**Kick-off: twist-in keg coupler with a hand lever**

Bars need a robust coupler that joins a beer keg to the gas hose and beer hose. Staff change kegs in cramped, dark, wet cellars, often one-handed. We plan 20,000 a year. It is a mid-priced product: cost matters, but so does a long life.

**Keg.** It fits the U-type well. Working sizes, to be confirmed on kegs before tooling:
- well 49 mm across, top 15 mm above its flat sealing floor
- two opposite lugs, 8 mm wide, 42 mm between them, undersides 11.8 to 12.3 mm above the floor
- valve ring at the centre, with an 18 mm mouth. The coupler's probe must seal on it and travel at least 9 mm. It pushes back with 300 N at 3 bar.

**Use**
- Locks clockwise within a quarter turn and doesn't unwind.
- At most 100 N of hand force at the middle of the grip.
- The lever stays up or down by itself. The same hand frees it with 10 to 30 N, and can find the release at a glance.
- Lever up: gas shut. Lever down: gas open.
- Beer must not enter the gas hose, nor the beer hose drain when a keg is changed.
- Ten keg changes a day for five years.

**Connections and pressure**
- Both hoses: G5/8 male thread, ISO 228.
- Beer way nowhere smaller than a 6 mm bore.
- 3 bar working; 7 bar proof test on the bench, off the keg.

**Size, without hoses**
- At most 135 mm above the keg's sealing floor, lever up.
- No part more than 110 mm from the keg's axis.
- At most 0.9 kg.

**Environment.** Beer, carbon dioxide, water and mild alkaline line cleaner. Wetted materials must suit beer. Seals must be replaceable with common tools.

**Design reasoning**

**What the keg and the hand ask for**

Heights are from the lower edge of the free base gasket.

- Keg thrust: 300 N on the probe. The 7 bar bench test gives 0.7 × π/4 × 22.92² = 289 N, so 300 N governs.
- Lugs: thrust 300 N, about 200 N to squeeze the gasket (estimate) and about 75 N of gas load inside it make some 290 N per lug.
- Misuse: 100 N on the grip with the lever on its lower stop, or still held up.

**1. Put the hinge behind the probe**

The probe lies between hinge and hand. Hinge to studs is 26 mm, hinge to mid-grip 90 mm: 300 × 26 / 90 = 87 N.

The alternative puts the hinge on the hand's side. Within the 110 mm reach the grip's end is then only 85 mm from the hinge, and the middle of the same grip about 55 mm. That needs 140 N, so it loses.

The lever swings 25°, which moves the studs 26 × sin 25° = 11.0 mm. A 20 mm arm would give 8.5 mm, too little.

**2. Draw down without unwinding**

Two ramps pass between the lugs, then slide under them. They rise 1.7 mm in about 50° of turn, up to a stop block. Their slope is 13 / (π × 44) = 0.094, so friction above about 0.1 holds them. The same rise in 25° would need twice that, and a tug on the hose could unwind it.

The base gasket has a soft lip and, 1 mm higher, a firm heel. Under the lowest lug the draw is 1.5 mm. Under the highest it is 1.0 mm, which just lays the lip down at nominal size. The tolerances of the cast ramps and the gasket must still be added up; if they leave the heel short of the floor, the ramps must stand higher.

**3. Make the probe the gas valve**

A separate gas tap could be forgotten at a keg change. Instead, gas enters the bore between two O-rings.

- Lever up: plain shank closes both rings.
- Lever down: a 20 mm waist stands at the port, and two flutes, 3 mm wide, bridge the lower ring.

The flutes take 6 of the shank's 72 mm circumference, so the rest still backs the ring. A fully necked shank would let the ring leave its groove.

The shank is 22.92 mm in a 23 mm bore. The 1.8 mm cord has 1.54 mm of room: 14% squeeze, or 13% after stretch.

**4. Hold the lever with a hook, not friction**

The keg turns the lever up with 300 × 26 = 7.8 N m. A detent that holds this resists 87 N at the grip. If it is as stiff going in, the hand needs 174 N, so it loses.

A sprung latch under the grip hooks into a post on the body instead. Lowered, its tongue carries about 165 N (7,800 N mm / 47 mm). The tongue is bent up 20° and the post's foot is undercut, so the load pulls it in. The lever can go 1.5° past the latched position, so that the tongue always drops in.

Raised, the tongue lies over a ledge, its tip against a cross pin. The post's face is at 26.0 mm from the keg's axis and the pin's at 23.8 mm, which leaves a catch of about 2.1 mm.

The latch is 1.2 mm stainless 420, hardened. A hand that presses the raised lever without squeezing loads the tongue more: 100 × 90 / 50 = 180 N. With this at the tip, 4.1 mm from the start of the bend, the steel sees 180 × 4.1 / (5.6 × 1.2² / 6) = 550 MPa; soft 304 yields near 200, hardened 420 above 1,000. A pink acetal cover makes the release easy to find.

**5. Keep the lever stiff but light**

The lever is a fork with a hollow grip. Its two arms are about 2.8 mm thick and 11 mm high at the studs. With 100 N on the grip they see 100 × 64 / (2 × 2.8 × 11² / 6) = 57 MPa, against a yield of about 200. Two pads land on the body's rim; in misuse they share 100 × 90 / 25 = 360 N and the hinge takes 260 N.

The hinge screw has a 5.9 mm journal and an M4 end. Its shoulder seats on the far eye, so tightening doesn't pinch the fork.

**6. Stop both backflows**

A silicone duckbill in the gas branch opens toward the keg and closes under back pressure. Its 2 mm flange lies in a 1.6 mm recess, so it also seals the adapter's joint while metal takes the tightening.

In the probe a solid acetal cone drops onto a seat when beer stops. It lifts 7 mm. Its retainer pulls out by a stem for cleaning.

**Making 20,000 a year**

- Body and lever: investment cast in the cast grade of 304, then machined and polished. A body milled from solid would start as a block of about 82 × 47 × 66 mm, 2 kg, for a piece of about 0.3 kg. The body is fed through its relief boss, which stays undrilled. Bores, threads and sealing faces are cut after casting; ramps, catch post and studs stay as cast.
- Probe and hinge screw: turned from 304 bar. Gas adapter: from hexagon bar. Pivot pin: from bright bar.
- Latch: progressive die, then hardened. Bends have a 1.8 mm inside radius.
- Latch spring: formed from 1.7 mm stainless 301 wire.
- Cover, shuttle and retainer: injection moulded acetal with thin walls.
- Base gasket and probe seal: compression moulded EPDM, parted at the edge of the flat back. The duckbill is moulded shut and slit with a knife.
- Bought: two O-rings 22.4 × 1.8, a 3 × 8 spring pin, two E-clips and a spiral retaining ring.

**Putting it together**

1. Press the cross pin into the post; seat the greased O-rings.
2. Drop the shuttle into the probe and click in the retainer.
3. Push the probe in from above, so that neither thread nor flats pass the O-rings. From below, wind on the stop ring and stretch on the probe seal.
4. Pin spring and latch into the lever with the spring slack, fit the clips and snap on the cover.
5. Slide the studs into the probe's flats; fit the hinge screw with removable thread lock.
6. Stretch on the base gasket.
7. Insert the duckbill, lips inward, and tighten the adapter to 20 N m.
8. Leak-test in both lever positions.

**Check against the brief**

- Fit in the well and on the valve: to be tested on kegs; the sizes are provisional. With the lever down, the trigger's rear end is about level with the well's top, so finger room depends on how far the keg falls away there.
- Quarter turn: met, about 50° clockwise. Not unwinding: to be tested wet.
- Probe travel 9 mm: met. 11.0 less 0.3 mm at the studs and some joint play leaves about 10.5 mm.
- Hand force 100 N: to be tested. The lever ratio gives 87 N, which leaves 13 N for friction.
- Stays up and down: met at nominal size. A casting at its low limit cuts the upper catch to about 1.9 mm.
- Release 10 to 30 N: to be tested. I estimate 12 N at the point of release, but only 7 to 10 N over the first 8° from the lowered position. Under full keg thrust it takes 23 N or more. Pressing the lever down first eases this, but both ends of the range stay open: the spring's preload and the undercut's slope must be worked out together to keep within 10 to 30 N.
- Release found at a glance: to be tested in a dark cellar.
- Gas shut and open: met by geometry. In the worst tolerance case ring squeeze falls to about 7%; leakage is to be tested.
- Backflow and draining: to be tested.
- Beer way: met. The tightest place is the nose's two side inlets, 40 mm² together, equal to a 7.1 mm bore.
- 3 and 7 bar: the barrel's thinnest wall, 1.25 mm at the upper ring groove, sees 0.7 × 13 / 1.25 = 7.3 MPa at 7 bar and holds, as the cast steel yields near 200. Joints and rubber are to be proof-tested.
- G5/8 on both hoses: met.
- Height 135 mm: met, 63.3 + 119.5 × sin 25° + 7.1 × cos 25° = 120 mm.
- Reach 110 mm: met, 95 mm at the grip and 73 mm at the adapter.
- Mass 0.9 kg: estimated at no more than 0.8 kg; to be weighed.
- Five years' duty, line cleaner and the wetted materials' fitness for beer: to be tested.
- Seals replaceable with common tools: met. The hinge screw is slotted, the spiral ring prises off with a small screwdriver, and the adapter takes a 24 mm spanner.
- Cost: not costed.

One more point is open: the latch spring's coil passes the post by only 0.3 mm, the price of a thicker, less stressed wire. Casting tolerance and joint play must be summed against this gap before release. If they use it up, the post's radius must shrink or the wire be thinner. I will also check it on the first castings.

design.py (build123d, millimetres) builds the pieces and their assembly, and ends with product, the parts list, where each made piece names the folder of its shop programs. Its other words: bodies: what moves as one, the first standing still; joins: how the copies of a body hold; joints: a tree, each at 0 in the pose drawn; after: joints that move first; holds_by: the pair that keeps a setting, or hand, or load; flexible: thin and springy; stops: copies that meet at the end of a range; loops: pins that close a linkage; springs: their two ends; order: each copy with the way it comes from, and how far; show: about six seconds of the product at work; stands: false if it is held, hung or bolted down; mounted: what a wall, door or bench holds; along: threaded on before the wire is fixed; limbs: a latch, tab or flap that bends as part of its piece; yearly: how many are made in a year; spec: the ratings, loads, sizes and flows of such a product.

FILE: design.py
"""Twist-in keg coupler with a forked lever and a squeeze latch."""
from math import radians, sin, sqrt, tan

from build123d import *


# Pipe threads to ISO 228: G5/8 for the beer and gas hose nuts; G1/2 under the adapter
G58, G12, PIPE_PITCH, THREAD_LEAD = 22.91, 20.96, 1.814, 1.4

# Body
FLANGE_Z, HUB_TOP, STEP_Z, RIM_Z = 8.5, 18.5, 37.5, 56.4
BAYONET_D, HUB_D, LOWER_D, UPPER_D = 47.4, 40.6, 31.2, 28.5
RAMP_START, RAMP_END, RAMP_TOP, RAMP_PITCH, BLOCK_ANGLE, GUSSET_W = 3, 6.3, 13.3, 13, 145, 3.2
BACK_STOP_W = 5  # on the far ramp's tail; it ends the untwisting with the lugs in the gaps
WING_X, WING_TOP, LEAD_IN, LEAD_IN_ANGLE = (-14.3, -10), 21.5, (-11.4, 14), 42
BRANCH_D, BRANCH_Z, BRANCH_ANGLE, BRANCH_L = 19.2, 27.5, 18, 44
BOSS_D, BOSS_AT, BOSS_OUT = 18.6, 25, 14
HINGE_X, HINGE_Z, HINGE_D, KNUCKLE_D, KNUCKLE_W, WEB_W = -25, 63.3, 6, 11, 18, 8
POST_R, POST_W, POST_X, POST_TOP, FOOT_Z, FOOT_ANGLE = 51, 8, 16.5, 66, 42, 22
PIN_D, CATCH_PIN = 3, (22.3, 0, 63.1)
NOTCH_W, LEDGE_Z, LEDGE_ANGLE = 4.8, 61.2, 3  # upper notch of the catch post
UNDERCUT_WALL, UNDERCUT = 1.2, [(22.3, 40.7), (17.7, 44.8), (15.8, 40.7)]  # lower notch: mouth, apex and back
BORE_D, SKIRT_Z, SKIRT_BORE, SHOULDER_Z = 23, 3.5, 27, 14
LIP_D, LIP_TOP, SPIGOT_D = 32, 5.5, 30  # seat of the base gasket
HEEL_Z = 1  # the base gasket's heel stands so far over its sealing lip
GASKET_LIP = [(14.2, 0.4), (14.8, 0), (16.9, 2.5, 0.5), (17.9, HEEL_Z, 0.5)]  # radius and height
RING_ID, RING_CORD, RING_Z, GROOVE_D, GROOVE_W, EDGE_BREAK = 22.4, 1.8, (18.5, 50.5), 26, 2.4, 0.2
STUB_RELIEF, POCKET_D, POCKET_DEPTH, PORT_D = 2, 10.5, 18, 6  # gas inlet
RECESS_D, RECESS_DEPTH = 16, 1.6  # in the stub's end; it sets the squeeze of the duckbill's flange

# Probe and what it carries
PROBE_TOP, THREAD_Z, SHANK_TOP, SHANK_D, NECK_D, MOUTH_D, FLATS = 100, 92, 85.5, BORE_D - 0.08, 20, 14.5, 17
WAIST_D, WAIST_Z, WAIST_RAMP = 20, (32, 46.5), 3.5  # leads the gas from the port to the flutes, and reaches neither O-ring
FLUTE_Z, FLUTE_W, FLUTE_DEPTH, FLUTE_R = 32.5, 3, 2.5, 21  # gas valve: open when the two flutes bridge the lower O-ring
FOOT_D, STOP_GROOVE_D, STOP_GROOVE_W, STOP_RING_D, STOP_RING_T = 22, 21, 1.3, 25.4, 1.2  # stop ring in a groove to DIN 471
NOSE_Z, NOSE_D, INLET_W, INLET_H, RIDGE_D, SEAL_Z, SEAL_H, SEAL_D = 1, 12, 6, 4, 13.6, 6.5, 4.5, 22
BEER_D, SEAT_Z, SEAT_ANGLE, CHAMBER_D = 8, 68, 30, 13.5
SHUTTLE_D, SHUTTLE_H, SHUTTLE_HEAD, FIN_T = 9, 12, (-1.6, 1.3), 1.2
RETAINER_Z, RETAINER_H, STAR_DROP, STEM_D, STEM_H = 90, 3, 3, 2.4, 3.5
CLAW_D, CLAW_W, CLAW_ANGLE, CLAW_GROOVE_D = 15.5, 3.6, 30, 15.7  # the retainer's claws and their groove slope both ways

# Lever: x runs along it from the hinge
LEVER_ANGLE, FORK_IN, FORK_OUT, WINDOW_X, WINDOW_END_W = 25, 24.4, 29.4, 60.5, 22.8
EYE_D, STUD_X, STUD_D, BEAD_Z, REAR_BEAD_Y, SIDE_PLAY = 11.2, 26, 10, (-1.8, 1.2), 10, 0.3
LEVER_ROWS = [  # x, half width, top, crown, edge radius
    (0, 14.5, 5.3, 0.5, 1), (30, 14.9, 5.8, 0.6, 1.4), (60, 14.6, 6.8, 0.9, 3.2), (90, 13.6, 7.1, 1.1, 4), (119.5, 12.3, 7.1, 1.1, 4)]
UNDERSIDE = (-5.2, -6.4, -6.9)  # at the hinge, the window's end and the tip
LABEL_X, LABEL_W, LABEL_DEPTH = (65.5, 114), (18.4, 15), 0.4
PIVOT, PIVOT_L, PIN_CHAMFER, CHEEK_R, CHEEK_T, CHEEK_HOLE = (54, -8.3), 21, 0.4, 3.3, 2, 3.1  # latch pivot: a solid pin, pushed in by hand
CLIP_GROOVE_D, CLIP_GROOVE_W, CLIP_D, CLIP_T = 2.3, 0.65, 6, 0.6  # its E-clips to DIN 6799
OVERTRAVEL = 1.5  # degrees past the latched position, so that the tongue always drops in
ROOF_Z, STOP_X, STOP_Z, WALL = 4.5, 89.2, -3.5, 2.5  # inside of the grip

# Latch and trigger cover: x runs along the floor from the pivot
LATCH_ANGLE, SQUEEZE, DROP_IN = 15, 12, 8
SHEET, BEND_R, LATCH_W, FLOOR_Z, PAWL_X, LATCH_END = 1.2, 1.8, 12, -15, -3.6, 59.5
LATCH_WALL = [(LATCH_END, -3, 4), (22, 7, 30), (-1.5, 8.3, 2), (-10, -7, 2), (PAWL_X, FLOOR_Z + BEND_R)]
TONGUE_L, TONGUE_W, HOOK_ANGLE, PIVOT_HOLE = 3.3, (5.6, 2.4), 20, 3.2
WINDOWS, WINDOW_W, SILL_Z = ((5.5, 6.5), (53, 3.5)), 4, -10.7  # x and height of the snap windows
COVER_T, COVER_KNEE, COVER_BASE, HORN_TIP, HORN_W = 1.5, -15, -20.3, -32.8, 7.6
HORN_NOTCH_W, HORN_NOTCH_DEPTH = 5.4, 2.8
COVER_FLOOR, BARB, BARB_Z, RIB_X, RIB_L = -18.5, 0.6, SILL_Z + 0.3, 37, 42
HORN_CORE = [(0.5, 14.5, 5.3, -17.7), (1.9, 8, 4.5, -22.5), (3.6, 5.8, 3.5, -28.7)]  # from x, to x, half width and z
COVER_SIDE = [(61.5, COVER_BASE), (61.5, COVER_FLOOR), (56.5, -4.8, 3.5), (-1.6, -7.9, 5), (-1, -18),
              (3.4, HORN_TIP, 1.3), (5.8, HORN_TIP, 1.3), (10, COVER_BASE, 9)]
WIRE, COIL_R, COIL_PITCH, COIL_TURNS, LEG_ANGLE, LEG_END, HOOK_R = 1.7, 5, 1.8, 3, 14, 6.5, 2.4  # latch spring

# Hinge screw, gas adapter and duckbill
HEAD_D, HEAD_H, HEAD_CHAMFER, KNURLS, KNURL_DEPTH, SLOT_W, SLOT_DEPTH = 11.4, 7, 1, 28, 0.35, 1.4, 2
JOURNAL_D, SCREW_THREAD, SCREW_PITCH, RUN_OUT, HEAD_GAP = HINGE_D - 0.1, 4, 0.7, 1, 0.2  # M4 in the far eye; the shoulder seats, so the fork isn't pinched
ADAPTER_AT, ADAPTER_L, SLEEVE_D, HEX_AF, HEX_D, HEX_Z, MOUTH_DEPTH = 43.6, 30, 23.6, 24, 25.8, (11.3, 18.6), 6.5
SOCKET_DEPTH, SOCKET_RELIEF = 13, 2.5
BILL_FLANGE_D, BILL_FLANGE_T, BILL_D, BILL_L, BILL_T, LIP_OPEN = 14.5, 2, 10, 15, 0.8, 5
LIP_LAND, CORE_EDGE, SLIT_L, SLIT = 1, 0.4, 8, 0.002  # the lips are moulded shut and slit with a knife

STROKE = STUD_X * sin(radians(LEVER_ANGLE))
FULL_SWING, FULL_STROKE = LEVER_ANGLE + OVERTRAVEL, STROKE + STUD_X * sin(radians(OVERTRAVEL))
FLAT_Z, FLAT_H = HINGE_Z + STROKE - SIDE_PLAY / 2, STUD_D + SIDE_PLAY  # raised, the probe hangs on the studs
SEAT_TOP = SEAT_Z + (CHAMBER_D - BEER_D) / 2 / tan(radians(SEAT_ANGLE))
STUB_END = ADAPTER_AT + SOCKET_DEPTH  # the adapter is tightened to 20 N m, metal to metal on the stub's end
FLUTE_Y = SHANK_D / 2 - FLUTE_DEPTH + FLUTE_W / 2 + FLUTE_R
FOOT_END, STOP_RING_Z = SEAL_Z + SEAL_H, SHOULDER_Z - STOP_RING_T
CLAW_Z, CLAW_FLANK = RETAINER_Z + RETAINER_H / 2, (CLAW_GROOVE_D - MOUTH_D) / 2 / tan(radians(CLAW_ANGLE))
FIN_KNEE = SEAT_TOP + 0.5 - SEAT_Z
LIFT = RETAINER_Z - STAR_DROP - SEAT_Z - SHUTTLE_H
EYE_IN, CHEEK_IN, COVER_IN = KNUCKLE_W / 2 + SIDE_PLAY, LATCH_W / 2 + SIDE_PLAY, LATCH_W / 2 + 0.05
CLIP_Y = CHEEK_IN + CHEEK_T + SIDE_PLAY
SCREW_L, SHOULDER_L = HEAD_GAP + FORK_OUT, HEAD_GAP + FORK_OUT / 2 + EYE_IN
LATCH_TILT = LEVER_ANGLE - LATCH_ANGLE
COIL_WRAP = 360 * COIL_TURNS + 180 - LEG_ANGLE - LATCH_TILT
KNEE_R, COIL_DROP = HOOK_R + WIRE / 2, PIVOT[1] + COIL_R + WIRE / 2 - STOP_Z  # the upper leg runs level under the cross rib
COIL_SHIFT = sqrt((COIL_R - WIRE / 2 - PIN_D / 2 - 0.05)**2 - COIL_DROP**2)  # the legs draw the coil back against the pivot pin

# Turned profiles: radius and height
PROBE_SHANK = [  # from the top down to the lead-in for the O-rings
    (G58 / 2 - THREAD_LEAD, PROBE_TOP), (G58 / 2, PROBE_TOP - THREAD_LEAD), (G58 / 2, THREAD_Z), (NECK_D / 2, THREAD_Z - 1.8),
    (NECK_D / 2, SHANK_TOP + 1.5), (SHANK_D / 2, SHANK_TOP), (SHANK_D / 2, WAIST_Z[1]), (WAIST_D / 2, WAIST_Z[1] - WAIST_RAMP),
    (WAIST_D / 2, WAIST_Z[0] + WAIST_RAMP), (SHANK_D / 2, WAIST_Z[0]), (SHANK_D / 2, SHOULDER_Z + 2), (FOOT_D / 2, SHOULDER_Z + 0.5)]
PROBE_FOOT = [(FOOT_D / 2, FOOT_END + 0.3), (FOOT_D / 2 - 0.3, FOOT_END)]
PROBE_NOSE = [(RIDGE_D / 2, SEAL_Z - 0.5), (NOSE_D / 2, SEAL_Z - 2), (NOSE_D / 2, NOSE_Z + 0.8), (NOSE_D / 2 - 0.6, NOSE_Z)]
PROBE_CHAMBER = [  # the mouth, the retainer's step and the shuttle's cone seat
    (MOUTH_D / 2 + 0.4, PROBE_TOP), (MOUTH_D / 2, PROBE_TOP - 0.7), (MOUTH_D / 2, RETAINER_Z), (CHAMBER_D / 2, RETAINER_Z),
    (CHAMBER_D / 2, SEAT_TOP), (BEER_D / 2, SEAT_Z)]
CLAW_GROOVE = [(MOUTH_D / 2, CLAW_Z + 0.2 + CLAW_FLANK), (CLAW_GROOVE_D / 2, CLAW_Z + 0.2), (CLAW_GROOVE_D / 2, CLAW_Z - 0.2),
               (MOUTH_D / 2, CLAW_Z - 0.2 - CLAW_FLANK)]
SCREW_SHANK = [(SCREW_THREAD / 2 - 0.5, -SCREW_L), (SCREW_THREAD / 2, 0.5 - SCREW_L), (SCREW_THREAD / 2, -SHOULDER_L),
               (JOURNAL_D / 2, -SHOULDER_L), (JOURNAL_D / 2, 0), (HEAD_D / 2 - 0.6, 0), (HEAD_D / 2, 0.6)]
SCREW_CROWN = [(HEAD_D / 2, HEAD_H - HEAD_CHAMFER), (HEAD_D / 2 - HEAD_CHAMFER, HEAD_H)]
ADAPTER_SLEEVE = [(SLEEVE_D / 2 - 0.4, 0), (SLEEVE_D / 2, 0.4), (SLEEVE_D / 2, HEX_Z[0]), (HEX_D / 2, HEX_Z[0] + 0.7)]
ADAPTER_NIPPLE = [(HEX_D / 2, HEX_Z[1]), (NECK_D / 2, HEX_Z[1] + 1.4), (NECK_D / 2, HEX_Z[1] + 2.4), (G58 / 2, HEX_Z[1] + 3.9),
                  (G58 / 2, ADAPTER_L - THREAD_LEAD), (G58 / 2 - THREAD_LEAD, ADAPTER_L)]

BRANCH = Location((0, 0, BRANCH_Z), (0, BRANCH_ANGLE - 90, 0))
BILL = BRANCH * Location((0, 0, STUB_END - (RECESS_DEPTH + BILL_FLANGE_T) / 2))
LEVER = Location((HINGE_X, 0, HINGE_Z), (0, -LEVER_ANGLE, 0))
LATCH = LEVER * Location((PIVOT[0], 0, PIVOT[1]), (0, LATCH_TILT, 0))
ALONG_Y, UP = (90, 0, 0), (Align.CENTER, Align.CENTER, Align.MIN)
COIL = LEVER * Location((PIVOT[0] + COIL_SHIFT, 0, PIVOT[1] - COIL_DROP), ALONG_Y)


def outline(*corners, plane=Plane.XZ):
    """A face through corners (u, v) or (u, v, radius)."""
    with BuildSketch(plane) as sketch:
        Polygon(*[corner[:2] for corner in corners], align=None)
        for u, v, radius in (corner for corner in corners if len(corner) == 3):
            fillet(sketch.vertices().sort_by_distance((u, v, 0))[0], radius)
    return sketch.sketch


def bayonet():
    """Two helical ramps that draw the coupler 1.5 down under the lugs of the keg's well."""
    radius, front = BAYONET_D / 2, -HUB_D / 2 - 0.2
    rise = RAMP_PITCH * (BLOCK_ANGLE - 90) / 360
    start, low = Rotation(Z=-90), RAMP_TOP - rise
    with BuildPart() as ramps:
        extrude(outline((RAMP_START + 0.8, FLANGE_Z), (HUB_D, FLANGE_Z), (HUB_D, RAMP_TOP), (RAMP_START, RAMP_TOP),
                        (RAMP_START, FLANGE_Z + 1, 1.5)), HUB_D, both=True)
        sweep(start * outline((LOWER_D / 2, low), (radius + 2, low), (radius + 2, HUB_TOP), (LOWER_D / 2, HUB_TOP)),
              start * Edge.make_helix(RAMP_PITCH, 1.2 * rise, radius, center=(0, 0, low)), is_frenet=True, mode=Mode.SUBTRACT)
        fillet(ramps.edges().sort_by_distance((RAMP_START, front, low))[0], 1.2)
        with Locations((0, radius, 0)):
            Box(2 * RAMP_END, BAYONET_D, BAYONET_D, mode=Mode.SUBTRACT)
        add(ramps.part.rotate(Axis.Z, 180))
        extrude(outline((RAMP_END, FLANGE_Z), (HUB_D, FLANGE_Z), (HUB_D, RAMP_TOP), (RAMP_END + BACK_STOP_W, RAMP_TOP, 1.5),
                        (RAMP_END + BACK_STOP_W, HUB_TOP, 1), (RAMP_END, HUB_TOP, 1)), -HUB_D)
        # A block on the far side ends the turn near 50 degrees; the near wing's underside leads a lug into the gap
        block = extrude(outline((front, FLANGE_Z), (0, FLANGE_Z), (0, HUB_TOP), (front, HUB_TOP, 1)), -HUB_D, mode=Mode.PRIVATE)
        add(split(block, Plane.XZ.rotated((0, 0, BLOCK_ANGLE)), Keep.BOTTOM, mode=Mode.PRIVATE))
        extrude(outline((front, FLANGE_Z), (-RAMP_END, FLANGE_Z), (-RAMP_END, WING_TOP, 0.6), (WING_X[1], WING_TOP, 1),
                        (WING_X[0], HUB_TOP, 1), (front, HUB_TOP, 1)), HUB_D)
        lead_in = outline((LEAD_IN[0], FLANGE_Z - 1), (LEAD_IN[1], FLANGE_Z - 1), (LEAD_IN[1], WING_TOP))
        extrude(lead_in.rotate(Axis.Z, -LEAD_IN_ANGLE), HUB_D, mode=Mode.SUBTRACT)
        extrude(outline((-HUB_D, FLANGE_Z), (-LOWER_D / 2 + 1, FLANGE_Z), (-LOWER_D / 2 + 1, BRANCH_Z), (-HUB_D, BRANCH_Z)), GUSSET_W / 2, both=True)
        Cylinder(radius, STEP_Z, align=UP, rotation=(0, 0, 90), mode=Mode.INTERSECT)
        fillet(ramps.edges(Select.NEW).filter_by_position(Axis.Z, FLANGE_Z + 0.1, BRANCH_Z - 1), 0.5)
    return ramps.part


def catch_post():
    """The latch's tongue runs down the post's arc and springs under its foot."""
    foot_x, root = HINGE_X + sqrt(POST_R**2 - (HINGE_Z - FOOT_Z)**2), BORE_D / 2
    with BuildPart() as post:
        with BuildSketch(Plane.XZ) as side:
            with Locations((HINGE_X, HINGE_Z)):
                Circle(POST_R)
            Polygon((root, FOOT_Z + (foot_x - root) * tan(radians(FOOT_ANGLE))), (foot_x, FOOT_Z), (POST_R, FOOT_Z),
                    (POST_R, POST_TOP), (POST_X, POST_TOP), (POST_X, RIM_Z - 3), (root, RIM_Z - 3), align=None, mode=Mode.INTERSECT)
            fillet(side.vertices().group_by(Axis.Y)[-1], 3.5)
            fillet([side.vertices().sort_by_distance(corner)[0] for corner in ((foot_x, FOOT_Z, 0), (POST_X, RIM_Z - 3, 0))], 1)
        extrude(amount=POST_W / 2, both=True)
        fillet([edge for edge in post.faces().filter_by(Axis.Y).edges() if edge.center().X > root + 1], 0.9)
    return post.part


def hinge_bracket():
    front, saddle = HINGE_X - 2, RIM_Z - 3.5
    with BuildPart() as bracket:
        extrude(outline((front, STEP_Z), (0, STEP_Z), (0, saddle), (HINGE_X + 6, saddle, 3), (HINGE_X + 3, HINGE_Z), (front, HINGE_Z)), WEB_W / 2, both=True)
        rim = bracket.faces().filter_by(Axis.Y).edges().filter_by_position(Axis.Z, STEP_Z + 1, HINGE_Z - 1)
        fillet(rim.filter_by_position(Axis.X, front, -1), 1.2)
        with Locations((HINGE_X, 0, HINGE_Z)):
            Cylinder(KNUCKLE_D / 2, KNUCKLE_W, rotation=(90, 0, 90))
        fillet(bracket.edges(Select.NEW), 2)
        fillet(bracket.faces().filter_by(lambda face: abs(face.center().Y) > WEB_W).edges(), 1)
    return bracket.part


def upper_notch():
    """With the lever raised, the latch's tongue lies over this slot's ledge, its tip against the catch pin."""
    with BuildPart() as notch:
        drop, x = POST_W * tan(radians(LEDGE_ANGLE)), CATCH_PIN[0]
        extrude(outline((x - POST_W, LEDGE_Z + drop), (x + POST_W, LEDGE_Z - drop), (x + POST_W, PROBE_TOP), (x - POST_W, PROBE_TOP)), NOTCH_W / 2, both=True)
    return notch.part


def lower_notch():
    """With the lever down, the tongue hooks into this undercut in the post's foot. It is open toward the die's far half."""
    with BuildPart() as notch:
        extrude(outline(*UNDERCUT, plane=Plane.XZ.offset(POST_W / 2 - UNDERCUT_WALL)), -POST_W)
    return notch.part


def body_outside():
    """The body's cast outside, without the turned spigot and stub."""
    with BuildPart() as body:
        revolve(outline((0, FLANGE_Z), (HUB_D / 2, FLANGE_Z), (HUB_D / 2, HUB_TOP, 1.5), (LOWER_D / 2, HUB_TOP, 1.5),
                        (LOWER_D / 2, STEP_Z - 1.2, 1), (UPPER_D / 2, STEP_Z, 2.5), (UPPER_D / 2, RIM_Z, 1.2), (0, RIM_Z)))
        with Locations(BRANCH):
            Cylinder(BRANCH_D / 2, BRANCH_L, align=UP)
        fillet(body.edges(Select.NEW), 2)
        add(hinge_bracket())
        fillet(body.edges(Select.NEW), 2)
        with Locations(BRANCH * Pos(0, 0, BOSS_AT)):  # undrilled place for a relief valve
            Cylinder(BOSS_D / 2, BOSS_OUT, rotation=ALONG_Y, align=UP)
        fillet(body.edges(Select.NEW), 1.5)
        fillet(body.faces().filter_by(Axis.Y).sort_by(Axis.Y)[0].edges(), 0.5)
        add(catch_post())
        fillet(body.edges(Select.NEW), 0.8)
        add(bayonet())
        fillet(body.edges(Select.NEW).filter_by_position(Axis.X, 0, HUB_D), 0.5)
        with Locations((UPPER_D / 2 + 1, 0, FOOT_Z - 1)):  # stops the tongue behind the lower notch
            Box(5, 4, 5, align=UP)
        add([upper_notch(), lower_notch()], mode=Mode.SUBTRACT)
    return body.part

def make_body():
    bore, stub, neck = BORE_D / 2, G12 / 2, G12 / 2 - THREAD_LEAD
    seat, floor = STUB_END - RECESS_DEPTH, STUB_END - POCKET_DEPTH
    with BuildPart() as body:
        add(body_outside())
        revolve(outline((0, SKIRT_Z), (LIP_D / 2 - 0.8, SKIRT_Z), (LIP_D / 2, SKIRT_Z + 0.8), (LIP_D / 2, LIP_TOP),
                        (SPIGOT_D / 2, LIP_TOP), (SPIGOT_D / 2, FLANGE_Z), (0, FLANGE_Z)))
        revolve(outline((0, 0), (SKIRT_BORE / 2, 0), (SKIRT_BORE / 2, SHOULDER_Z), (bore + 0.3, SHOULDER_Z),
                        (bore, SHOULDER_Z + 0.8), (bore, HINGE_Z), (0, HINGE_Z)), mode=Mode.SUBTRACT)
        with Locations(*[(0, 0, z) for z in RING_Z]):
            Cylinder(GROOVE_D / 2, GROOVE_W, mode=Mode.SUBTRACT)
        chamfer(body.edges(Select.NEW), EDGE_BREAK)
        # G1/2 stub, the duckbill's recess and pocket, and the gas port between the O-rings
        revolve(BRANCH * outline((0, BRANCH_L), (neck, BRANCH_L), (neck, BRANCH_L + STUB_RELIEF), (stub, BRANCH_L + STUB_RELIEF),
                                 (stub, STUB_END - THREAD_LEAD), (neck, STUB_END), (0, STUB_END)), Axis(BRANCH))
        revolve(BRANCH * outline((0, 0), (PORT_D / 2, 0), (PORT_D / 2, floor - 0.8), (POCKET_D / 2, floor), (POCKET_D / 2, seat),
                                 (RECESS_D / 2, seat), (RECESS_D / 2, STUB_END), (0, STUB_END)), Axis(BRANCH), mode=Mode.SUBTRACT)
        for place, diameter in (((HINGE_X, 0, HINGE_Z), HINGE_D), (CATCH_PIN, PIN_D)):
            with Locations(place):
                Cylinder(diameter / 2, FORK_IN, rotation=ALONG_Y, mode=Mode.SUBTRACT)
    return body.part


def make_probe():
    """It goes in from above, so that neither thread nor flats pass the O-rings."""
    with BuildPart() as probe:
        revolve(outline((0, PROBE_TOP), *PROBE_SHANK, *PROBE_FOOT, (NOSE_D / 2, FOOT_END), (NOSE_D / 2, SEAL_Z),
                        (RIDGE_D / 2, SEAL_Z), *PROBE_NOSE, (0, NOSE_Z)))
        revolve(outline((0, PROBE_TOP), *PROBE_CHAMBER, (BEER_D / 2, 0), (0, 0)), mode=Mode.SUBTRACT)
        revolve(outline(*CLAW_GROOVE), mode=Mode.SUBTRACT)
        with BuildSketch(Plane.XY.offset(STOP_RING_Z)):
            Circle(SHANK_D / 2)
            Circle(STOP_GROOVE_D / 2, mode=Mode.SUBTRACT)
        extrude(amount=STOP_GROOVE_W, mode=Mode.SUBTRACT)
        # Between the flutes the shank keeps the lower O-ring squeezed in its groove over the whole stroke
        with BuildSketch(Plane.XY.offset(FLUTE_Z)):
            SlotCenterPoint((0, SHANK_D / 2), (0, FLUTE_Y - FLUTE_R), FLUTE_W)
        flute = revolve(axis=Axis((0, FLUTE_Y, FLUTE_Z), (1, 0, 0)), mode=Mode.SUBTRACT)
        mirror(flute, Plane.XZ, mode=Mode.SUBTRACT)
        with Locations((0, FLATS, FLAT_Z), (0, -FLATS, FLAT_Z)):
            Box(SHANK_D, FLATS, FLAT_H, mode=Mode.SUBTRACT)
        with BuildSketch(Plane.XZ):  # beer enters here while the nose holds the keg's valve open
            with Locations((0, NOSE_Z)):
                SlotOverall(2 * INLET_H, INLET_W, rotation=90)
        extrude(amount=NOSE_D, both=True, mode=Mode.SUBTRACT)
    return probe.part


def lever_side():
    """What stands on the inside of one arm: eye boss, drive stud, a bead from eye to grip, stop pad and the latch's cheek."""
    face, bead, pivot = FORK_IN / 2 + 1.6, BORE_D / 2 + SIDE_PLAY, Vector(PIVOT)
    with BuildPart() as side:
        for x, tip, diameter, edge in ((0, EYE_IN, EYE_D - 0.8, 1), (STUD_X, FLATS / 2 + SIDE_PLAY, STUD_D, 0.4)):
            with Locations((x, -tip, 0)):
                Cylinder(diameter / 2, face - tip, rotation=ALONG_Y, align=UP)
            fillet(side.edges(Select.LAST).sort_by(Axis.Y)[-1], edge)
        for start, end, y in ((0, STUD_X, bead), (STUD_X + STUD_D / 2 - 1, WINDOW_X - 1.2, REAR_BEAD_Y)):
            extrude(outline((-face, BEAD_Z[0]), (-y, BEAD_Z[0], 0.5), (-y, BEAD_Z[1], 0.5), (-face, BEAD_Z[1]), plane=Plane.YZ.offset(start)), end - start)
        with Locations(Rot(Y=-OVERTRAVEL) * Pos(-HINGE_X, -(face + bead) / 2, RIM_Z - HINGE_Z)):  # lands on the body's rim
            Box(5, face - bead, HINGE_Z - RIM_Z - 2, align=UP)
        with BuildSketch(Plane.XZ.offset(CHEEK_IN)):
            with BuildLine():
                top, nose, under = (pivot + Vector(CHEEK_R, 0).rotate(Axis.Z, angle) for angle in (140, 210, 280))
                ThreePointArc(top, nose, under)
                Polyline(under, (STOP_X, STOP_Z), (WINDOW_X, ROOF_Z - 1), top)
            make_face()
        extrude(amount=CHEEK_T)
    return side.part


def fork_window():
    """The arms thicken toward the grip."""
    side = [(-EYE_D, FORK_IN / 2), (STUD_X - STUD_D, FORK_IN / 2, 100), (WINDOW_X, WINDOW_END_W / 2, 2)]
    return outline(*[(x, -y, *radius) for x, y, *radius in side], *side[::-1], plane=Plane.XY)


def grip_hollow():
    """The cheeks run on under the roof to a cross rib, which carries the spring's hook and stops the squeezed latch."""
    (end, end_half, *_), cheek, back = LEVER_ROWS[-1], CHEEK_IN + CHEEK_T, STOP_X + WALL
    with BuildPart() as hollow:
        loft([outline((-y, -10), (y, -10), (y, ROOF_Z, 1.2), (-y, ROOF_Z, 1.2), plane=Plane.YZ.offset(x))
              for x, y in ((WINDOW_X - 3, WINDOW_END_W / 2 - 0.2), (end - 3, end_half - WALL + 0.2))])
        fillet(hollow.faces().sort_by(Axis.X)[-1].edges().sort_by(Axis.Z)[1:], 0.8)
        extrude(outline((0, -cheek), (back, -cheek), (back, cheek), (0, cheek), (0, CHEEK_IN), (STOP_X, CHEEK_IN, 1),
                        (STOP_X, -CHEEK_IN, 1), (0, -CHEEK_IN), plane=Plane.XY.offset(STOP_Z)), 10, mode=Mode.SUBTRACT)
        fillet(hollow.edges(Select.NEW).group_by(Axis.Z)[-1], 0.8)
        fillet(hollow.edges().sort_by_distance((back, 0, STOP_Z))[0], HOOK_R)
    return hollow.part


def lever_casting():
    end, (x0, x1), (w0, w1) = LEVER_ROWS[-1][0], LABEL_X, LABEL_W
    with BuildPart() as lever:
        for x, width, top, crown, radius in LEVER_ROWS:
            with BuildSketch(Plane.YZ.offset(x)) as row:
                with BuildLine():
                    Polyline((-width, top - crown), (-width, -10), (width, -10), (width, top - crown))
                    ThreePointArc((width, top - crown), (0, top), (-width, top - crown))
                make_face()
                fillet(row.vertices().group_by(Axis.Y)[-1], radius)
        loft()
        fillet(lever.faces().sort_by(Axis.X)[-1].edges().sort_by(Axis.Z)[1:], 3.5)
        label = outline((x0, -w0 / 2, 3), (x1, -w1 / 2, 3), (x1, w1 / 2, 3), (x0, w0 / 2, 3), plane=Plane.XY)
        add(extrude(label, 10, mode=Mode.PRIVATE) - Pos(0, 0, -LABEL_DEPTH) * lever.part, mode=Mode.SUBTRACT)
        extrude(outline((-1, UNDERSIDE[0]), (WINDOW_X, UNDERSIDE[1], 500), (end + 1, UNDERSIDE[2]), (end + 1, -20), (-1, -20)),
                FORK_OUT, both=True, mode=Mode.SUBTRACT)
        fillet([edge for edge in lever.edges() if edge.center().Z < UNDERSIDE[0] and (abs(edge.center().Y) > 1 or edge.center().X > x1)], 0.7)
        add(grip_hollow(), mode=Mode.SUBTRACT)
        revolve(outline((0, -FORK_OUT / 2), (EYE_D / 2, -FORK_OUT / 2, 0.5), (EYE_D / 2, FORK_OUT / 2, 0.5), (0, FORK_OUT / 2), plane=Plane.XY), Axis.Y)
        extrude(fork_window(), 10, both=True, mode=Mode.SUBTRACT)
        fillet(lever.edges().sort_by_distance((WINDOW_X, 0, 10))[0], 0.5)
        side = add(lever_side())
        mirror(side, Plane.XZ)
    return lever.part


def make_lever():
    with BuildPart() as lever:
        add(lever_casting())
        Cylinder(HINGE_D / 2, FORK_OUT, rotation=ALONG_Y, align=UP, mode=Mode.SUBTRACT)
        Cylinder(SCREW_THREAD / 2, FORK_OUT, rotation=ALONG_Y, mode=Mode.SUBTRACT)
        with Locations((PIVOT[0], 0, PIVOT[1])):
            Cylinder(CHEEK_HOLE / 2, FORK_IN, rotation=ALONG_Y, mode=Mode.SUBTRACT)
    return lever.part


def make_latch():
    out, inside, under = LATCH_W / 2, LATCH_W / 2 - SHEET, FLOOR_Z - SHEET
    root, tip, bend = TONGUE_W[0] / 2, TONGUE_W[1] / 2, Axis((PAWL_X, 0, FLOOR_Z + BEND_R), (0, 1, 0))
    with BuildPart() as latch:
        extrude(outline((-out, 10), (-out, under, BEND_R + SHEET), (out, under, BEND_R + SHEET), (out, 10), (inside, 10),
                        (inside, FLOOR_Z, BEND_R), (-inside, FLOOR_Z, BEND_R), (-inside, 10), plane=Plane.YZ), LATCH_END, both=True)
        extrude(outline((PAWL_X, under), (LATCH_END, under), *LATCH_WALL), out, both=True, mode=Mode.INTERSECT)
        # The tongue is bent up so far that the keg's thrust can't turn it out; its taper finds the notches
        revolve(outline((-root, under), (root, under), (root, FLOOR_Z), (-root, FLOOR_Z), plane=Plane.YZ.offset(PAWL_X)), bend, HOOK_ANGLE)
        tongue = outline((PAWL_X - TONGUE_L, -tip, SHEET / 2), (PAWL_X, -root), (PAWL_X, root), (PAWL_X - TONGUE_L, tip, SHEET / 2),
                         plane=Plane.XY.offset(under))
        extrude(tongue.rotate(bend, HOOK_ANGLE), SHEET)
        with BuildSketch(Plane.XZ):
            Circle(PIVOT_HOLE / 2)
            for x, height in WINDOWS:
                with Locations((x, SILL_Z + height / 2)):
                    RectangleRounded(WINDOW_W, height, SHEET / 2)
        extrude(amount=out, both=True, mode=Mode.SUBTRACT)
    return latch.part


def cover_outside():
    out, top = COVER_IN + COVER_T, COVER_IN + COVER_T + 0.2
    with BuildPart() as cover:
        extrude(outline((-HORN_W / 2, HORN_TIP - 1), (HORN_W / 2, HORN_TIP - 1), (out, COVER_KNEE, 12), (top, 0), (-top, 0), (-out, COVER_KNEE, 12),
                        plane=Plane.YZ), 2 * LATCH_END, both=True)
        extrude(outline(*COVER_SIDE), LATCH_W, both=True, mode=Mode.INTERSECT)
        fillet([cover.edges().sort_by_distance((RIB_X, y, COVER_BASE))[0] for y in (-COVER_IN, COVER_IN)], 0.8)
    return cover.part


def cover_channel():
    floor, top = COVER_IN - 0.7, COVER_IN + 0.2
    with BuildPart() as channel:
        extrude(outline((-floor, COVER_FLOOR, 0.8), (floor, COVER_FLOOR, 0.8), (COVER_IN, COVER_KNEE), (top, 0), (-top, 0), (-COVER_IN, COVER_KNEE),
                        plane=Plane.YZ), 2 * LATCH_END, both=True)
    return channel.part


def make_trigger_cover():
    wall, notch, notch_top = COVER_IN + 0.2, HORN_NOTCH_W / 2, HORN_TIP + HORN_NOTCH_DEPTH
    with BuildPart() as cover:
        add(cover_outside())
        add(cover_channel(), mode=Mode.SUBTRACT)
        # The finger horn is cored from inside, and its tip is notched
        loft([outline((x0, -y, 0.6), (x1, -y, 0.6), (x1, y, 0.6), (x0, y, 0.6), plane=Plane.XY.offset(z))
              for x0, x1, y, z in HORN_CORE], ruled=True, mode=Mode.SUBTRACT)
        extrude(outline((-notch, HORN_TIP), (notch, HORN_TIP), (notch - 0.1, notch_top, 0.5), (0.1 - notch, notch_top, 0.5),
                        plane=Plane.YZ), LATCH_W, mode=Mode.SUBTRACT)
        with Locations((RIB_X, 0, COVER_FLOOR)):  # this rib bears on the latch's floor
            Box(RIB_L, 0.6 * COVER_T, FLOOR_Z - SHEET - COVER_FLOOR, align=UP)
        fillet(cover.edges(Select.LAST).group_by(Axis.Z)[0], 0.4)
        for x, _ in WINDOWS:
            barb = extrude(outline((wall, BARB_Z), (wall, BARB_Z + 2.7), (COVER_IN - BARB, BARB_Z + 0.6), (COVER_IN - BARB, BARB_Z),
                                   plane=Plane.YZ.offset(x)), WINDOW_W / 2 - 0.5, both=True)
            mirror(barb, Plane.XZ)
    return cover.part


def spring_legs():
    """Centre lines from the coil outward: one leg hooks round the lever's cross rib, the other lies on the latch's floor."""
    z, hook = COIL_PITCH * COIL_WRAP / 720, STOP_X + WALL + WIRE / 2 - PIVOT[0] - COIL_SHIFT
    start = Vector(0, -COIL_R, -z).rotate(Axis.Z, -LEG_ANGLE)
    fall = start.Y + Vector(COIL_SHIFT, -COIL_DROP).rotate(Axis.Z, LATCH_TILT).Y - FLOOR_Z - WIRE / 2
    knee = start + (fall / tan(radians(LEG_ANGLE)), -fall)
    return ([Vector(0, COIL_R, z), Vector(hook, COIL_R, z), Vector(hook, COIL_R + LEG_END, z)],
            [point.rotate(Axis.Z, -LATCH_TILT) for point in (start, knee, knee + (LEG_END, 0))])


def make_latch_spring():
    """As fitted; free, its legs stand further apart."""
    upper, lower = spring_legs()
    top = Plane((0, 0, upper[0].Z), x_dir=(0, 1, 0), z_dir=(0, 0, -1))
    with BuildPart() as spring:
        with BuildLine() as path:
            FilletPolyline(*upper[::-1], radius=KNEE_R)
            add(top * Helix(COIL_PITCH, 2 * top.origin.Z, COIL_R, lefthand=True, mode=Mode.PRIVATE))
            FilletPolyline(*lower, radius=KNEE_R)
        with BuildSketch(Plane(upper[2], z_dir=(0, -1, 0))):
            Circle(WIRE / 2)
        sweep(path=path.wire())
    return spring.part


def make_hinge_screw():
    with BuildPart() as screw:
        revolve(outline((0, -SCREW_L), *SCREW_SHANK, *SCREW_CROWN, (0, HEAD_H)))
        with BuildSketch():
            with PolarLocations(HEAD_D / 2 - KNURL_DEPTH, KNURLS):
                Polygon((0, 0), (0.5, -0.6), (0.5, 0.6), align=None)
        extrude(amount=HEAD_H, mode=Mode.SUBTRACT)
        with Locations((0, 0, HEAD_H)):
            Box(HEAD_D, SLOT_W, 2 * SLOT_DEPTH, mode=Mode.SUBTRACT)
    return screw.part


def make_pivot_pin():
    with BuildPart() as pin:
        Cylinder(PIN_D / 2, PIVOT_L)
        chamfer(pin.edges().filter_by(GeomType.CIRCLE), PIN_CHAMFER)
        with BuildSketch(Plane.XY.offset(CLIP_Y), Plane.YX.offset(CLIP_Y)):
            Circle(PIN_D)
            Circle(CLIP_GROOVE_D / 2, mode=Mode.SUBTRACT)
        extrude(amount=CLIP_GROOVE_W, mode=Mode.SUBTRACT)
    return pin.part


def make_gas_adapter():
    with BuildPart() as adapter:
        with BuildSketch():
            RegularPolygon(HEX_AF / 2, 6, major_radius=False)
        extrude(amount=ADAPTER_L)
        revolve(outline((0, 0), *ADAPTER_SLEEVE, *ADAPTER_NIPPLE, (0, ADAPTER_L)), mode=Mode.INTERSECT)
        Cylinder(G12 / 2, SOCKET_DEPTH, align=UP, mode=Mode.SUBTRACT)
        with Locations((0, 0, SOCKET_DEPTH - SOCKET_RELIEF)):
            Cylinder(G12 / 2 + 0.2, SOCKET_RELIEF, align=UP, mode=Mode.SUBTRACT)
        with Locations((0, 0, ADAPTER_L)):
            CounterBoreHole(PORT_D / 2, MOUTH_D / 2, MOUTH_DEPTH)
        mouths = adapter.edges(Select.LAST).filter_by(GeomType.CIRCLE).group_by(SortBy.RADIUS)
        chamfer([edges.sort_by(Axis.Z)[-1] for edges in mouths[:2]], 0.4)
    return adapter.part


def bill(inset, length):
    """A round barrel that flattens into the lips."""
    radius, lips, land = BILL_D / 2 - inset, CORE_EDGE / 2 + BILL_T - inset, LIP_LAND - BILL_L
    with BuildPart() as beak:
        extrude(outline((-lips, land), (lips, land), (radius + 1, 0), (radius + 1, BILL_FLANGE_T), (-radius - 1, BILL_FLANGE_T), (-radius - 1, 0)), BILL_D, both=True)
        with Locations((0, 0, -length)):
            Box(2 * lips, 2 * BILL_D, length, align=UP)
        Cylinder(radius, 3 * BILL_L, mode=Mode.INTERSECT)
    return beak.part


def duckbill_moulding():
    with BuildPart() as valve:
        Cylinder(BILL_FLANGE_D / 2, BILL_FLANGE_T, align=UP)
        add(bill(0, BILL_L))
        add(bill(BILL_T, BILL_L - LIP_LAND), mode=Mode.SUBTRACT)
    return valve.part


def make_duckbill():
    """Gas check valve: its lips touch at rest, the gas parts them, and back pressure seals them. The seated adapter squeezes its flange by a fifth."""
    with BuildPart() as valve:
        add(duckbill_moulding())
        with Locations((0, 0, -BILL_L)):
            Box(SLIT, SLIT_L, 3 * LIP_LAND, mode=Mode.SUBTRACT)
    return valve.part


def make_base_gasket():
    """The soft lip lands first, and the gas presses it onto the well's floor; the heel round it then seats the coupler."""
    grip, skirt = SPIGOT_D / 2 - 0.7, LIP_D / 2 - 0.5  # stretched onto the spigot
    with BuildPart() as gasket:
        revolve(outline((skirt, SKIRT_Z - 0.5), *GASKET_LIP, (HUB_D / 2 - 0.4, HEEL_Z, 1.5), (HUB_D / 2, FLANGE_Z), (grip, FLANGE_Z),
                        (grip, LIP_TOP), (skirt, LIP_TOP)))
    return gasket.part

def make_probe_seal():
    grip = NOSE_D / 2 - 0.5  # stretched into the groove
    with BuildPart() as seal:
        revolve(outline((grip, 0), (SEAL_D / 2 - 2.5, 0, 1), (SEAL_D / 2, SEAL_H / 2, 1), (SEAL_D / 2, SEAL_H), (grip, SEAL_H)))
    return seal.part


def shuttle_outside():
    """The sealing cone, a land, and the flare of the fins."""
    slope, radius, seat, (nose, back) = tan(radians(SEAT_ANGLE)), SHUTTLE_D / 2, BEER_D / 2, SHUTTLE_HEAD
    fin = CHAMBER_D / 2 - 0.2
    with BuildPart() as form:
        revolve(outline((0, nose), (seat + nose * slope, nose, 1.5), (radius, (radius - seat) / slope), (radius + 0.05, back),
                        (fin, FIN_KNEE), (fin - 0.1, SHUTTLE_H), (0, SHUTTLE_H)))
    return form.part


def make_shuttle():
    """Beer check valve: a solid cone that lies in the probe's seat, guided by four fins. It has no hollow to hold beer."""
    with BuildPart() as shuttle:
        with BuildSketch(Plane.XY.offset(SHUTTLE_HEAD[1])) as fins:
            Rectangle(MOUTH_D, FIN_T + 0.2)
            Rectangle(FIN_T + 0.2, MOUTH_D)
            fillet(fins.vertices().sort_by_distance((0, 0, 0))[:4], 0.6)
        extrude(amount=SHUTTLE_H, taper=0.8)
        with Locations((0, 0, SHUTTLE_HEAD[0])):
            Cylinder(MOUTH_D, SHUTTLE_HEAD[1] - SHUTTLE_HEAD[0], align=UP)
        fillet(shuttle.faces().filter_by(Axis.Z).sort_by(Axis.Z)[1].inner_wires().edges(), 0.4)
        add(shuttle_outside(), mode=Mode.INTERSECT)
    return shuttle.part


def make_retainer():
    """A star whose three curved arms click into the groove in the probe's mouth. For cleaning it is pulled out by its stem."""
    radius, middle = MOUTH_D / 2 - 0.1, RETAINER_H / 2
    with BuildPart() as retainer:
        revolve(outline(*[(r - (CLAW_GROOVE_D - CLAW_D) / 2, z - RETAINER_Z) for r, z in CLAW_GROOVE]))
        with BuildSketch():
            with PolarLocations(radius, 3, start_angle=100):
                Rectangle(CLAW_W, CLAW_W)
        extrude(amount=RETAINER_H, mode=Mode.INTERSECT)
        revolve(outline((radius - FIN_T, 0), (radius, 0), (radius, RETAINER_H), (radius - FIN_T, RETAINER_H)))
        with BuildSketch(Plane.XY.offset(middle), mode=Mode.PRIVATE) as star:
            with PolarLocations(0, 3, start_angle=60):
                Rectangle(CHAMBER_D / 2 - 0.3, FIN_T, align=(Align.MIN, Align.CENTER))
            fillet(star.vertices().sort_by_distance((0, 0, 0))[:3], 4)
        add([extrude(star.sketch, amount, taper=1, mode=Mode.PRIVATE) for amount in (middle, -middle - STAR_DROP)])
        fillet(retainer.edges(Select.NEW).filter_by_position(Axis.Z, 0.1, RETAINER_H - 0.1), 0.4)
        with Locations((0, 0, RETAINER_H)):
            Cone(STEM_D / 2, STEM_D / 2 - 0.1, STEM_H, align=UP)
        with PolarLocations(radius, 3, start_angle=78):
            Box(CLAW_W, FIN_T, RETAINER_H, align=UP, mode=Mode.SUBTRACT)
    return retainer.part


def make_o_ring():
    with BuildPart() as ring:
        Torus((RING_ID + RING_CORD) / 2, RING_CORD / 2)
    return ring.part


def make_stop_ring():
    """It meets the shoulder in the skirt and ends the probe's rise."""
    with BuildPart() as ring:
        Cylinder(STOP_RING_D / 2, STOP_RING_T, 355, align=None)
        Hole(STOP_GROOVE_D / 2)
    return ring.part


def make_pivot_clip():
    with BuildPart() as clip:
        with BuildSketch():
            Circle(CLIP_D / 2)
            Circle(CLIP_GROOVE_D / 2, mode=Mode.SUBTRACT)
            Rectangle(CLIP_D, 0.85 * CLIP_GROOVE_D, align=(Align.MIN, Align.CENTER), mode=Mode.SUBTRACT)
        extrude(amount=CLIP_T)
    return clip.part


def make_catch_pin():
    """As fitted; free, it is 3.3 to 3.5 across."""
    radius, end = PIN_D / 2 + 0.02, POST_W / 2
    with BuildPart() as pin:
        revolve(outline((0.9, -end), (radius - 0.2, -end), (radius, 0.5 - end), (radius, end - 0.5), (radius - 0.2, end), (0.9, end)),
                revolution_arc=350)
    return pin.part


if __name__ == "__main__":
    o_ring, clip = make_o_ring(), make_pivot_clip()
    assembly = Compound(children=[
        Location() * make_body(),  # Body-1
        Location() * make_base_gasket(),  # Base gasket-1
        *[Location((0, 0, z)) * o_ring for z in RING_Z],  # O-ring
        Location(CATCH_PIN, ALONG_Y) * make_catch_pin(),  # Catch pin-1
        BILL * make_duckbill(),  # Duckbill-1
        BRANCH * Location((0, 0, ADAPTER_AT)) * make_gas_adapter(),  # Gas adapter-1
        Location() * make_probe(),  # Probe-1
        Location((0, 0, STOP_RING_Z)) * make_stop_ring(),  # Stop ring-1
        Location((0, 0, SEAL_Z)) * make_probe_seal(),  # Probe seal-1
        Location((0, 0, SEAT_Z)) * make_shuttle(),  # Shuttle-1
        Location((0, 0, RETAINER_Z)) * make_retainer(),  # Retainer-1
        LEVER * make_lever(),  # Lever-1
        LEVER * Location((0, -FORK_OUT / 2 - HEAD_GAP, 0), ALONG_Y) * make_hinge_screw(),  # Hinge screw-1
        LATCH * Rotation(ALONG_Y) * make_pivot_pin(),  # Pivot pin-1
        *[LATCH * Location((0, side * CLIP_Y, 0), (-side * 90, 0, -side * 90)) * clip for side in (-1, 1)],  # Pivot clip
        COIL * make_latch_spring(),  # Latch spring-1
        LATCH * make_latch(),  # Latch-1
        LATCH * make_trigger_cover(),  # Trigger cover-1
    ])


def made(folder, material="stainless steel 304", finish="polished stainless steel", **more):
    return {"folder": folder, "material": material, "finish": finish, **more}


def thread(male, d, start, end, pitch=PIPE_PITCH, place=Location()):
    return {"male": male, "d": d, "pitch": pitch, "from": (place * Pos(Z=start)).position, "to": (place * Pos(Z=end)).position}


def lip(name, side):
    root = BILL * Pos(side * BILL_D / 3, 0, -BILL_L / 3)
    return {"name": name, "of": "Duckbill-1", "box": [[min(0, side * BILL_D), -BILL_D, -BILL_L - 1], [max(0, side * BILL_D), BILL_D, -BILL_L / 3]],
            "at": root.position, "axis": [0, -side, 0], "range": [0, LIP_OPEN]}


GAS_WAY = Axis(BRANCH).direction
GAS_IN, GAS_PORT = ((BRANCH * Pos(Z=z)).position for z in (ADAPTER_AT + ADAPTER_L - 5, BOSS_AT))
LIPS_SHUT, LIPS_PARTED = ({"upper lip": angle, "lower lip": angle} for angle in (0, LIP_OPEN))
SPRING_HOOK, SPRING_FOOT = ((COIL * Pos(leg[2])).position for leg in spring_legs())

product = {
    "name": "Keg coupler",
    "yearly": 20000,
    "pieces": {
        # Body and lever are CF8, the cast grade of 304
        "Body": made("body", threads=[thread(True, G12, STUB_END, BRANCH_L + STUB_RELIEF, place=BRANCH)]),
        "Probe": made("probe", threads=[thread(True, G58, PROBE_TOP, THREAD_Z)]),
        "Lever": made("lever", threads=[thread(False, SCREW_THREAD, -EYE_IN - RUN_OUT, -FORK_OUT / 2, SCREW_PITCH, Rotation(ALONG_Y))]),
        "Hinge screw": made("hinge_screw", threads=[thread(True, SCREW_THREAD, -SCREW_L, -SHOULDER_L - RUN_OUT, SCREW_PITCH)]),
        "Gas adapter": made("gas_adapter", threads=[thread(False, G12, 0, SOCKET_DEPTH - SOCKET_RELIEF), thread(True, G58, ADAPTER_L, ADAPTER_NIPPLE[3][1])]),
        "Pivot pin": made("pivot_pin", finish="stainless steel"),
        "Latch": made("latch", "stainless steel 420"),
        "Latch spring": made("latch_spring", "stainless spring steel 301", "stainless steel"),
        "Trigger cover": made("trigger_cover", "acetal (POM)", "#dc849e plastic"),
        "Base gasket": made("base_gasket", "rubber EPDM", "black rubber"),
        "Probe seal": made("probe_seal", "rubber EPDM", "black rubber"),
        "Duckbill": made("duckbill", "silicone", "white rubber"),
        "Shuttle": made("shuttle", "acetal (POM)", "white plastic"),
        "Retainer": made("retainer", "acetal (POM)", "white plastic"),
        "O-ring": {"bought": f"ORING {RING_ID}x{RING_CORD}", "material": "rubber EPDM"},
        "Catch pin": {"bought": f"slotted spring pin ISO 8752 {PIN_D} x {POST_W}", "material": "stainless spring steel 301", "finish": "stainless steel"},
        "Pivot clip": {"bought": f"DIN6799 {CLIP_GROOVE_D}", "material": "stainless spring steel 301", "finish": "stainless steel"},
        "Stop ring": {"bought": f"spiral retaining ring for shaft {FOOT_D}, groove to DIN 471", "material": "stainless spring steel 301",
                      "finish": "stainless steel", "flexible": True},
    },
    "bodies": {
        "body": ["Body-1"],
        "lever": ["Lever-1", "Hinge screw-1", "Pivot pin-1", "Pivot clip-1", "Pivot clip-2", "Latch spring-1"],
        "latch": ["Latch-1", "Trigger cover-1"],
        "probe": ["Probe-1", "Stop ring-1", "Probe seal-1", "Retainer-1"],
        "shuttle": ["Shuttle-1"],
    },
    "joins": [
        ["Catch pin-1", "Body-1", "press"],
        ["Pivot clip-1", "Pivot pin-1", "snap"],
        ["Pivot clip-2", "Pivot pin-1", "snap"],
        ["Stop ring-1", "Probe-1", "snap"],
        ["Hinge screw-1", "Lever-1", "glue"],  # removable thread lock
        ["Retainer-1", "Probe-1", "snap"],
        ["Trigger cover-1", "Latch-1", "snap"],
    ],
    "joints": [
        # The latch holds the lever in the upper notch near 0 and in the lower notch near LEVER_ANGLE
        {"name": "lever", "type": "hinge", "on": "body", "moves": "lever", "at": LEVER.position, "axis": [0, 1, 0],
         "range": [0, FULL_SWING], "after": {"trigger": SQUEEZE}, "holds_by": ["Latch-1", "Body-1"]},
        # The trigger can be squeezed at any angle of the lever, and drops in fully only with the lever down
        {"name": "trigger", "type": "hinge", "on": "lever", "moves": "latch", "at": LATCH.position, "axis": [0, -1, 0],
         "range": [-DROP_IN, SQUEEZE], "after": {"lever": FULL_SWING}},
        {"name": "probe", "type": "slide", "on": "body", "moves": "probe", "at": [0, 0, STEP_Z], "axis": [0, 0, -1], "range": [0, FULL_STROKE]},
        {"name": "shuttle", "type": "slide", "on": "probe", "moves": "shuttle", "at": [0, 0, SEAT_Z], "axis": [0, 0, 1],
         "range": [0, LIFT], "holds_by": "load"},  # it is also free to spin
    ],
    "loops": [{"type": "slot", "between": ["probe", "lever"], "at": (LEVER * Pos(X=STUD_X)).position, "axis": [0, 1, 0], "along": [1, 0, 0]}],
    "stops": [
        {"joint": "lever", "at": 0, "between": ["Stop ring-1", "Body-1"]},
        {"joint": "lever", "at": FULL_SWING, "between": ["Lever-1", "Body-1"]},
        {"joint": "trigger", "at": -DROP_IN, "between": ["Latch-1", "Body-1"]},
        {"joint": "trigger", "at": SQUEEZE, "between": ["Latch-1", "Lever-1"]},
        {"joint": "shuttle", "at": 0, "between": ["Shuttle-1", "Probe-1"]},
        {"joint": "shuttle", "at": LIFT, "between": ["Shuttle-1", "Retainer-1"]},
    ],
    "limbs": [lip("upper lip", 1), lip("lower lip", -1)],
    "springs": [{"copy": "Latch spring-1", "from": ["lever", SPRING_HOOK], "to": ["latch", SPRING_FOOT]}],
    "order": [
        {"put": ["Body-1"]},
        {"put": ["Catch pin-1"], "from": [0, -1, 0], "travel": 20},
        {"put": ["O-ring-1"], "from": [0, 0, -1], "travel": 25},
        {"put": ["O-ring-2"], "from": [0, 0, 1], "travel": 25},
        {"group": "probe", "steps": [
            {"put": ["Probe-1"]},
            {"put": ["Shuttle-1"], "from": [0, 0, 1], "travel": 45},
            {"put": ["Retainer-1"], "from": [0, 0, 1], "travel": 20}]},
        {"put": ["@probe"], "from": [0, 0, 1], "travel": 75},
        {"put": ["Stop ring-1"], "from": [0, 0, -1], "travel": 20},  # with the probe pushed down, its groove stands out of the skirt
        {"put": ["Probe seal-1"], "from": [0, 0, -1], "travel": 15},
        {"group": "handle", "steps": [
            {"put": ["Lever-1"]},
            {"put": ["Latch spring-1"], "from": -Axis(LEVER).direction, "travel": 30},
            {"put": ["Latch-1"], "from": -Axis(LATCH).direction, "travel": 35},
            {"put": ["Pivot pin-1"], "from": [0, 1, 0], "travel": 30},  # it goes in with the latch swung open and the spring slack
            {"put": ["Pivot clip-1", "Pivot clip-2"], "from": -Axis(LATCH).direction, "travel": 25},
            {"put": ["Trigger cover-1"], "from": -Axis(LATCH).direction, "travel": 25}]},
        {"put": ["@handle"], "path": [[13.65, 0, 0], [0, 0, 60]]},  # the fitter holds the trigger against its spring
        {"put": ["Hinge screw-1"], "from": [0, -1, 0], "travel": 35},
        {"put": ["Base gasket-1"], "from": [0, 0, -1], "travel": 15},
        {"put": ["Duckbill-1"], "from": GAS_WAY, "travel": 20},
        {"put": ["Gas adapter-1"], "from": GAS_WAY, "travel": 20},
    ],
    "show": [
        {"move": {"trigger": SQUEEZE}, "seconds": 0.6},
        {"move": {"lever": FULL_SWING}, "seconds": 1.1},
        {"move": {"trigger": -DROP_IN}, "seconds": 0.4},
        {"move": {"lever": LEVER_ANGLE}, "seconds": 0.2},
        {"move": {"shuttle": LIFT, **LIPS_PARTED}, "seconds": 0.6},
        {"move": {"shuttle": 0, **LIPS_SHUT}, "seconds": 0.6},
        {"move": {"lever": FULL_SWING}, "seconds": 0.2},
        {"move": {"trigger": SQUEEZE}, "seconds": 0.6},
        {"move": {"lever": 0}, "seconds": 1.2},
        {"move": {"trigger": 0}, "seconds": 0.5},
    ],
    "stands": False,
    "mounted": ["Body-1"],  # in use it is twisted into the keg's well; off the keg it stands on its gasket
    "spec": {
        "mates": [["Probe-1", "G5/8"], ["Gas adapter-1", "G5/8"]],
        "work": [{"drive": "lever", "by": "hand", "out": "probe", "travel": 11, "newtons": 300}],
        "loads": [{"joint": "lever", "newtons": 100}, {"in": "Body-1", "bar": 7}, {"in": "Probe-1", "bar": 7}, {"in": "Gas adapter-1", "bar": 7}],
        "flows": [
            {"of": "carbon dioxide", "bar": 3, "in": GAS_IN, "out": [SKIRT_BORE / 2, 0, SKIRT_Z / 2],
             "open": {"lever": LEVER_ANGLE, "trigger": -DROP_IN, **LIPS_PARTED}, "shut": {"lever": 0, **LIPS_PARTED}, "bore": 2},
            {"of": "carbon dioxide", "bar": 3, "in": GAS_IN, "out": GAS_PORT, "open": LIPS_PARTED, "shut": LIPS_SHUT, "bore": 2},
            {"of": "beer", "bar": 3, "in": [0, 0, SEAL_Z], "out": [0, 0, PROBE_TOP - 2], "open": {"shuttle": LIFT}, "shut": {"shuttle": 0}, "bore": 7},
        ],
    },
}
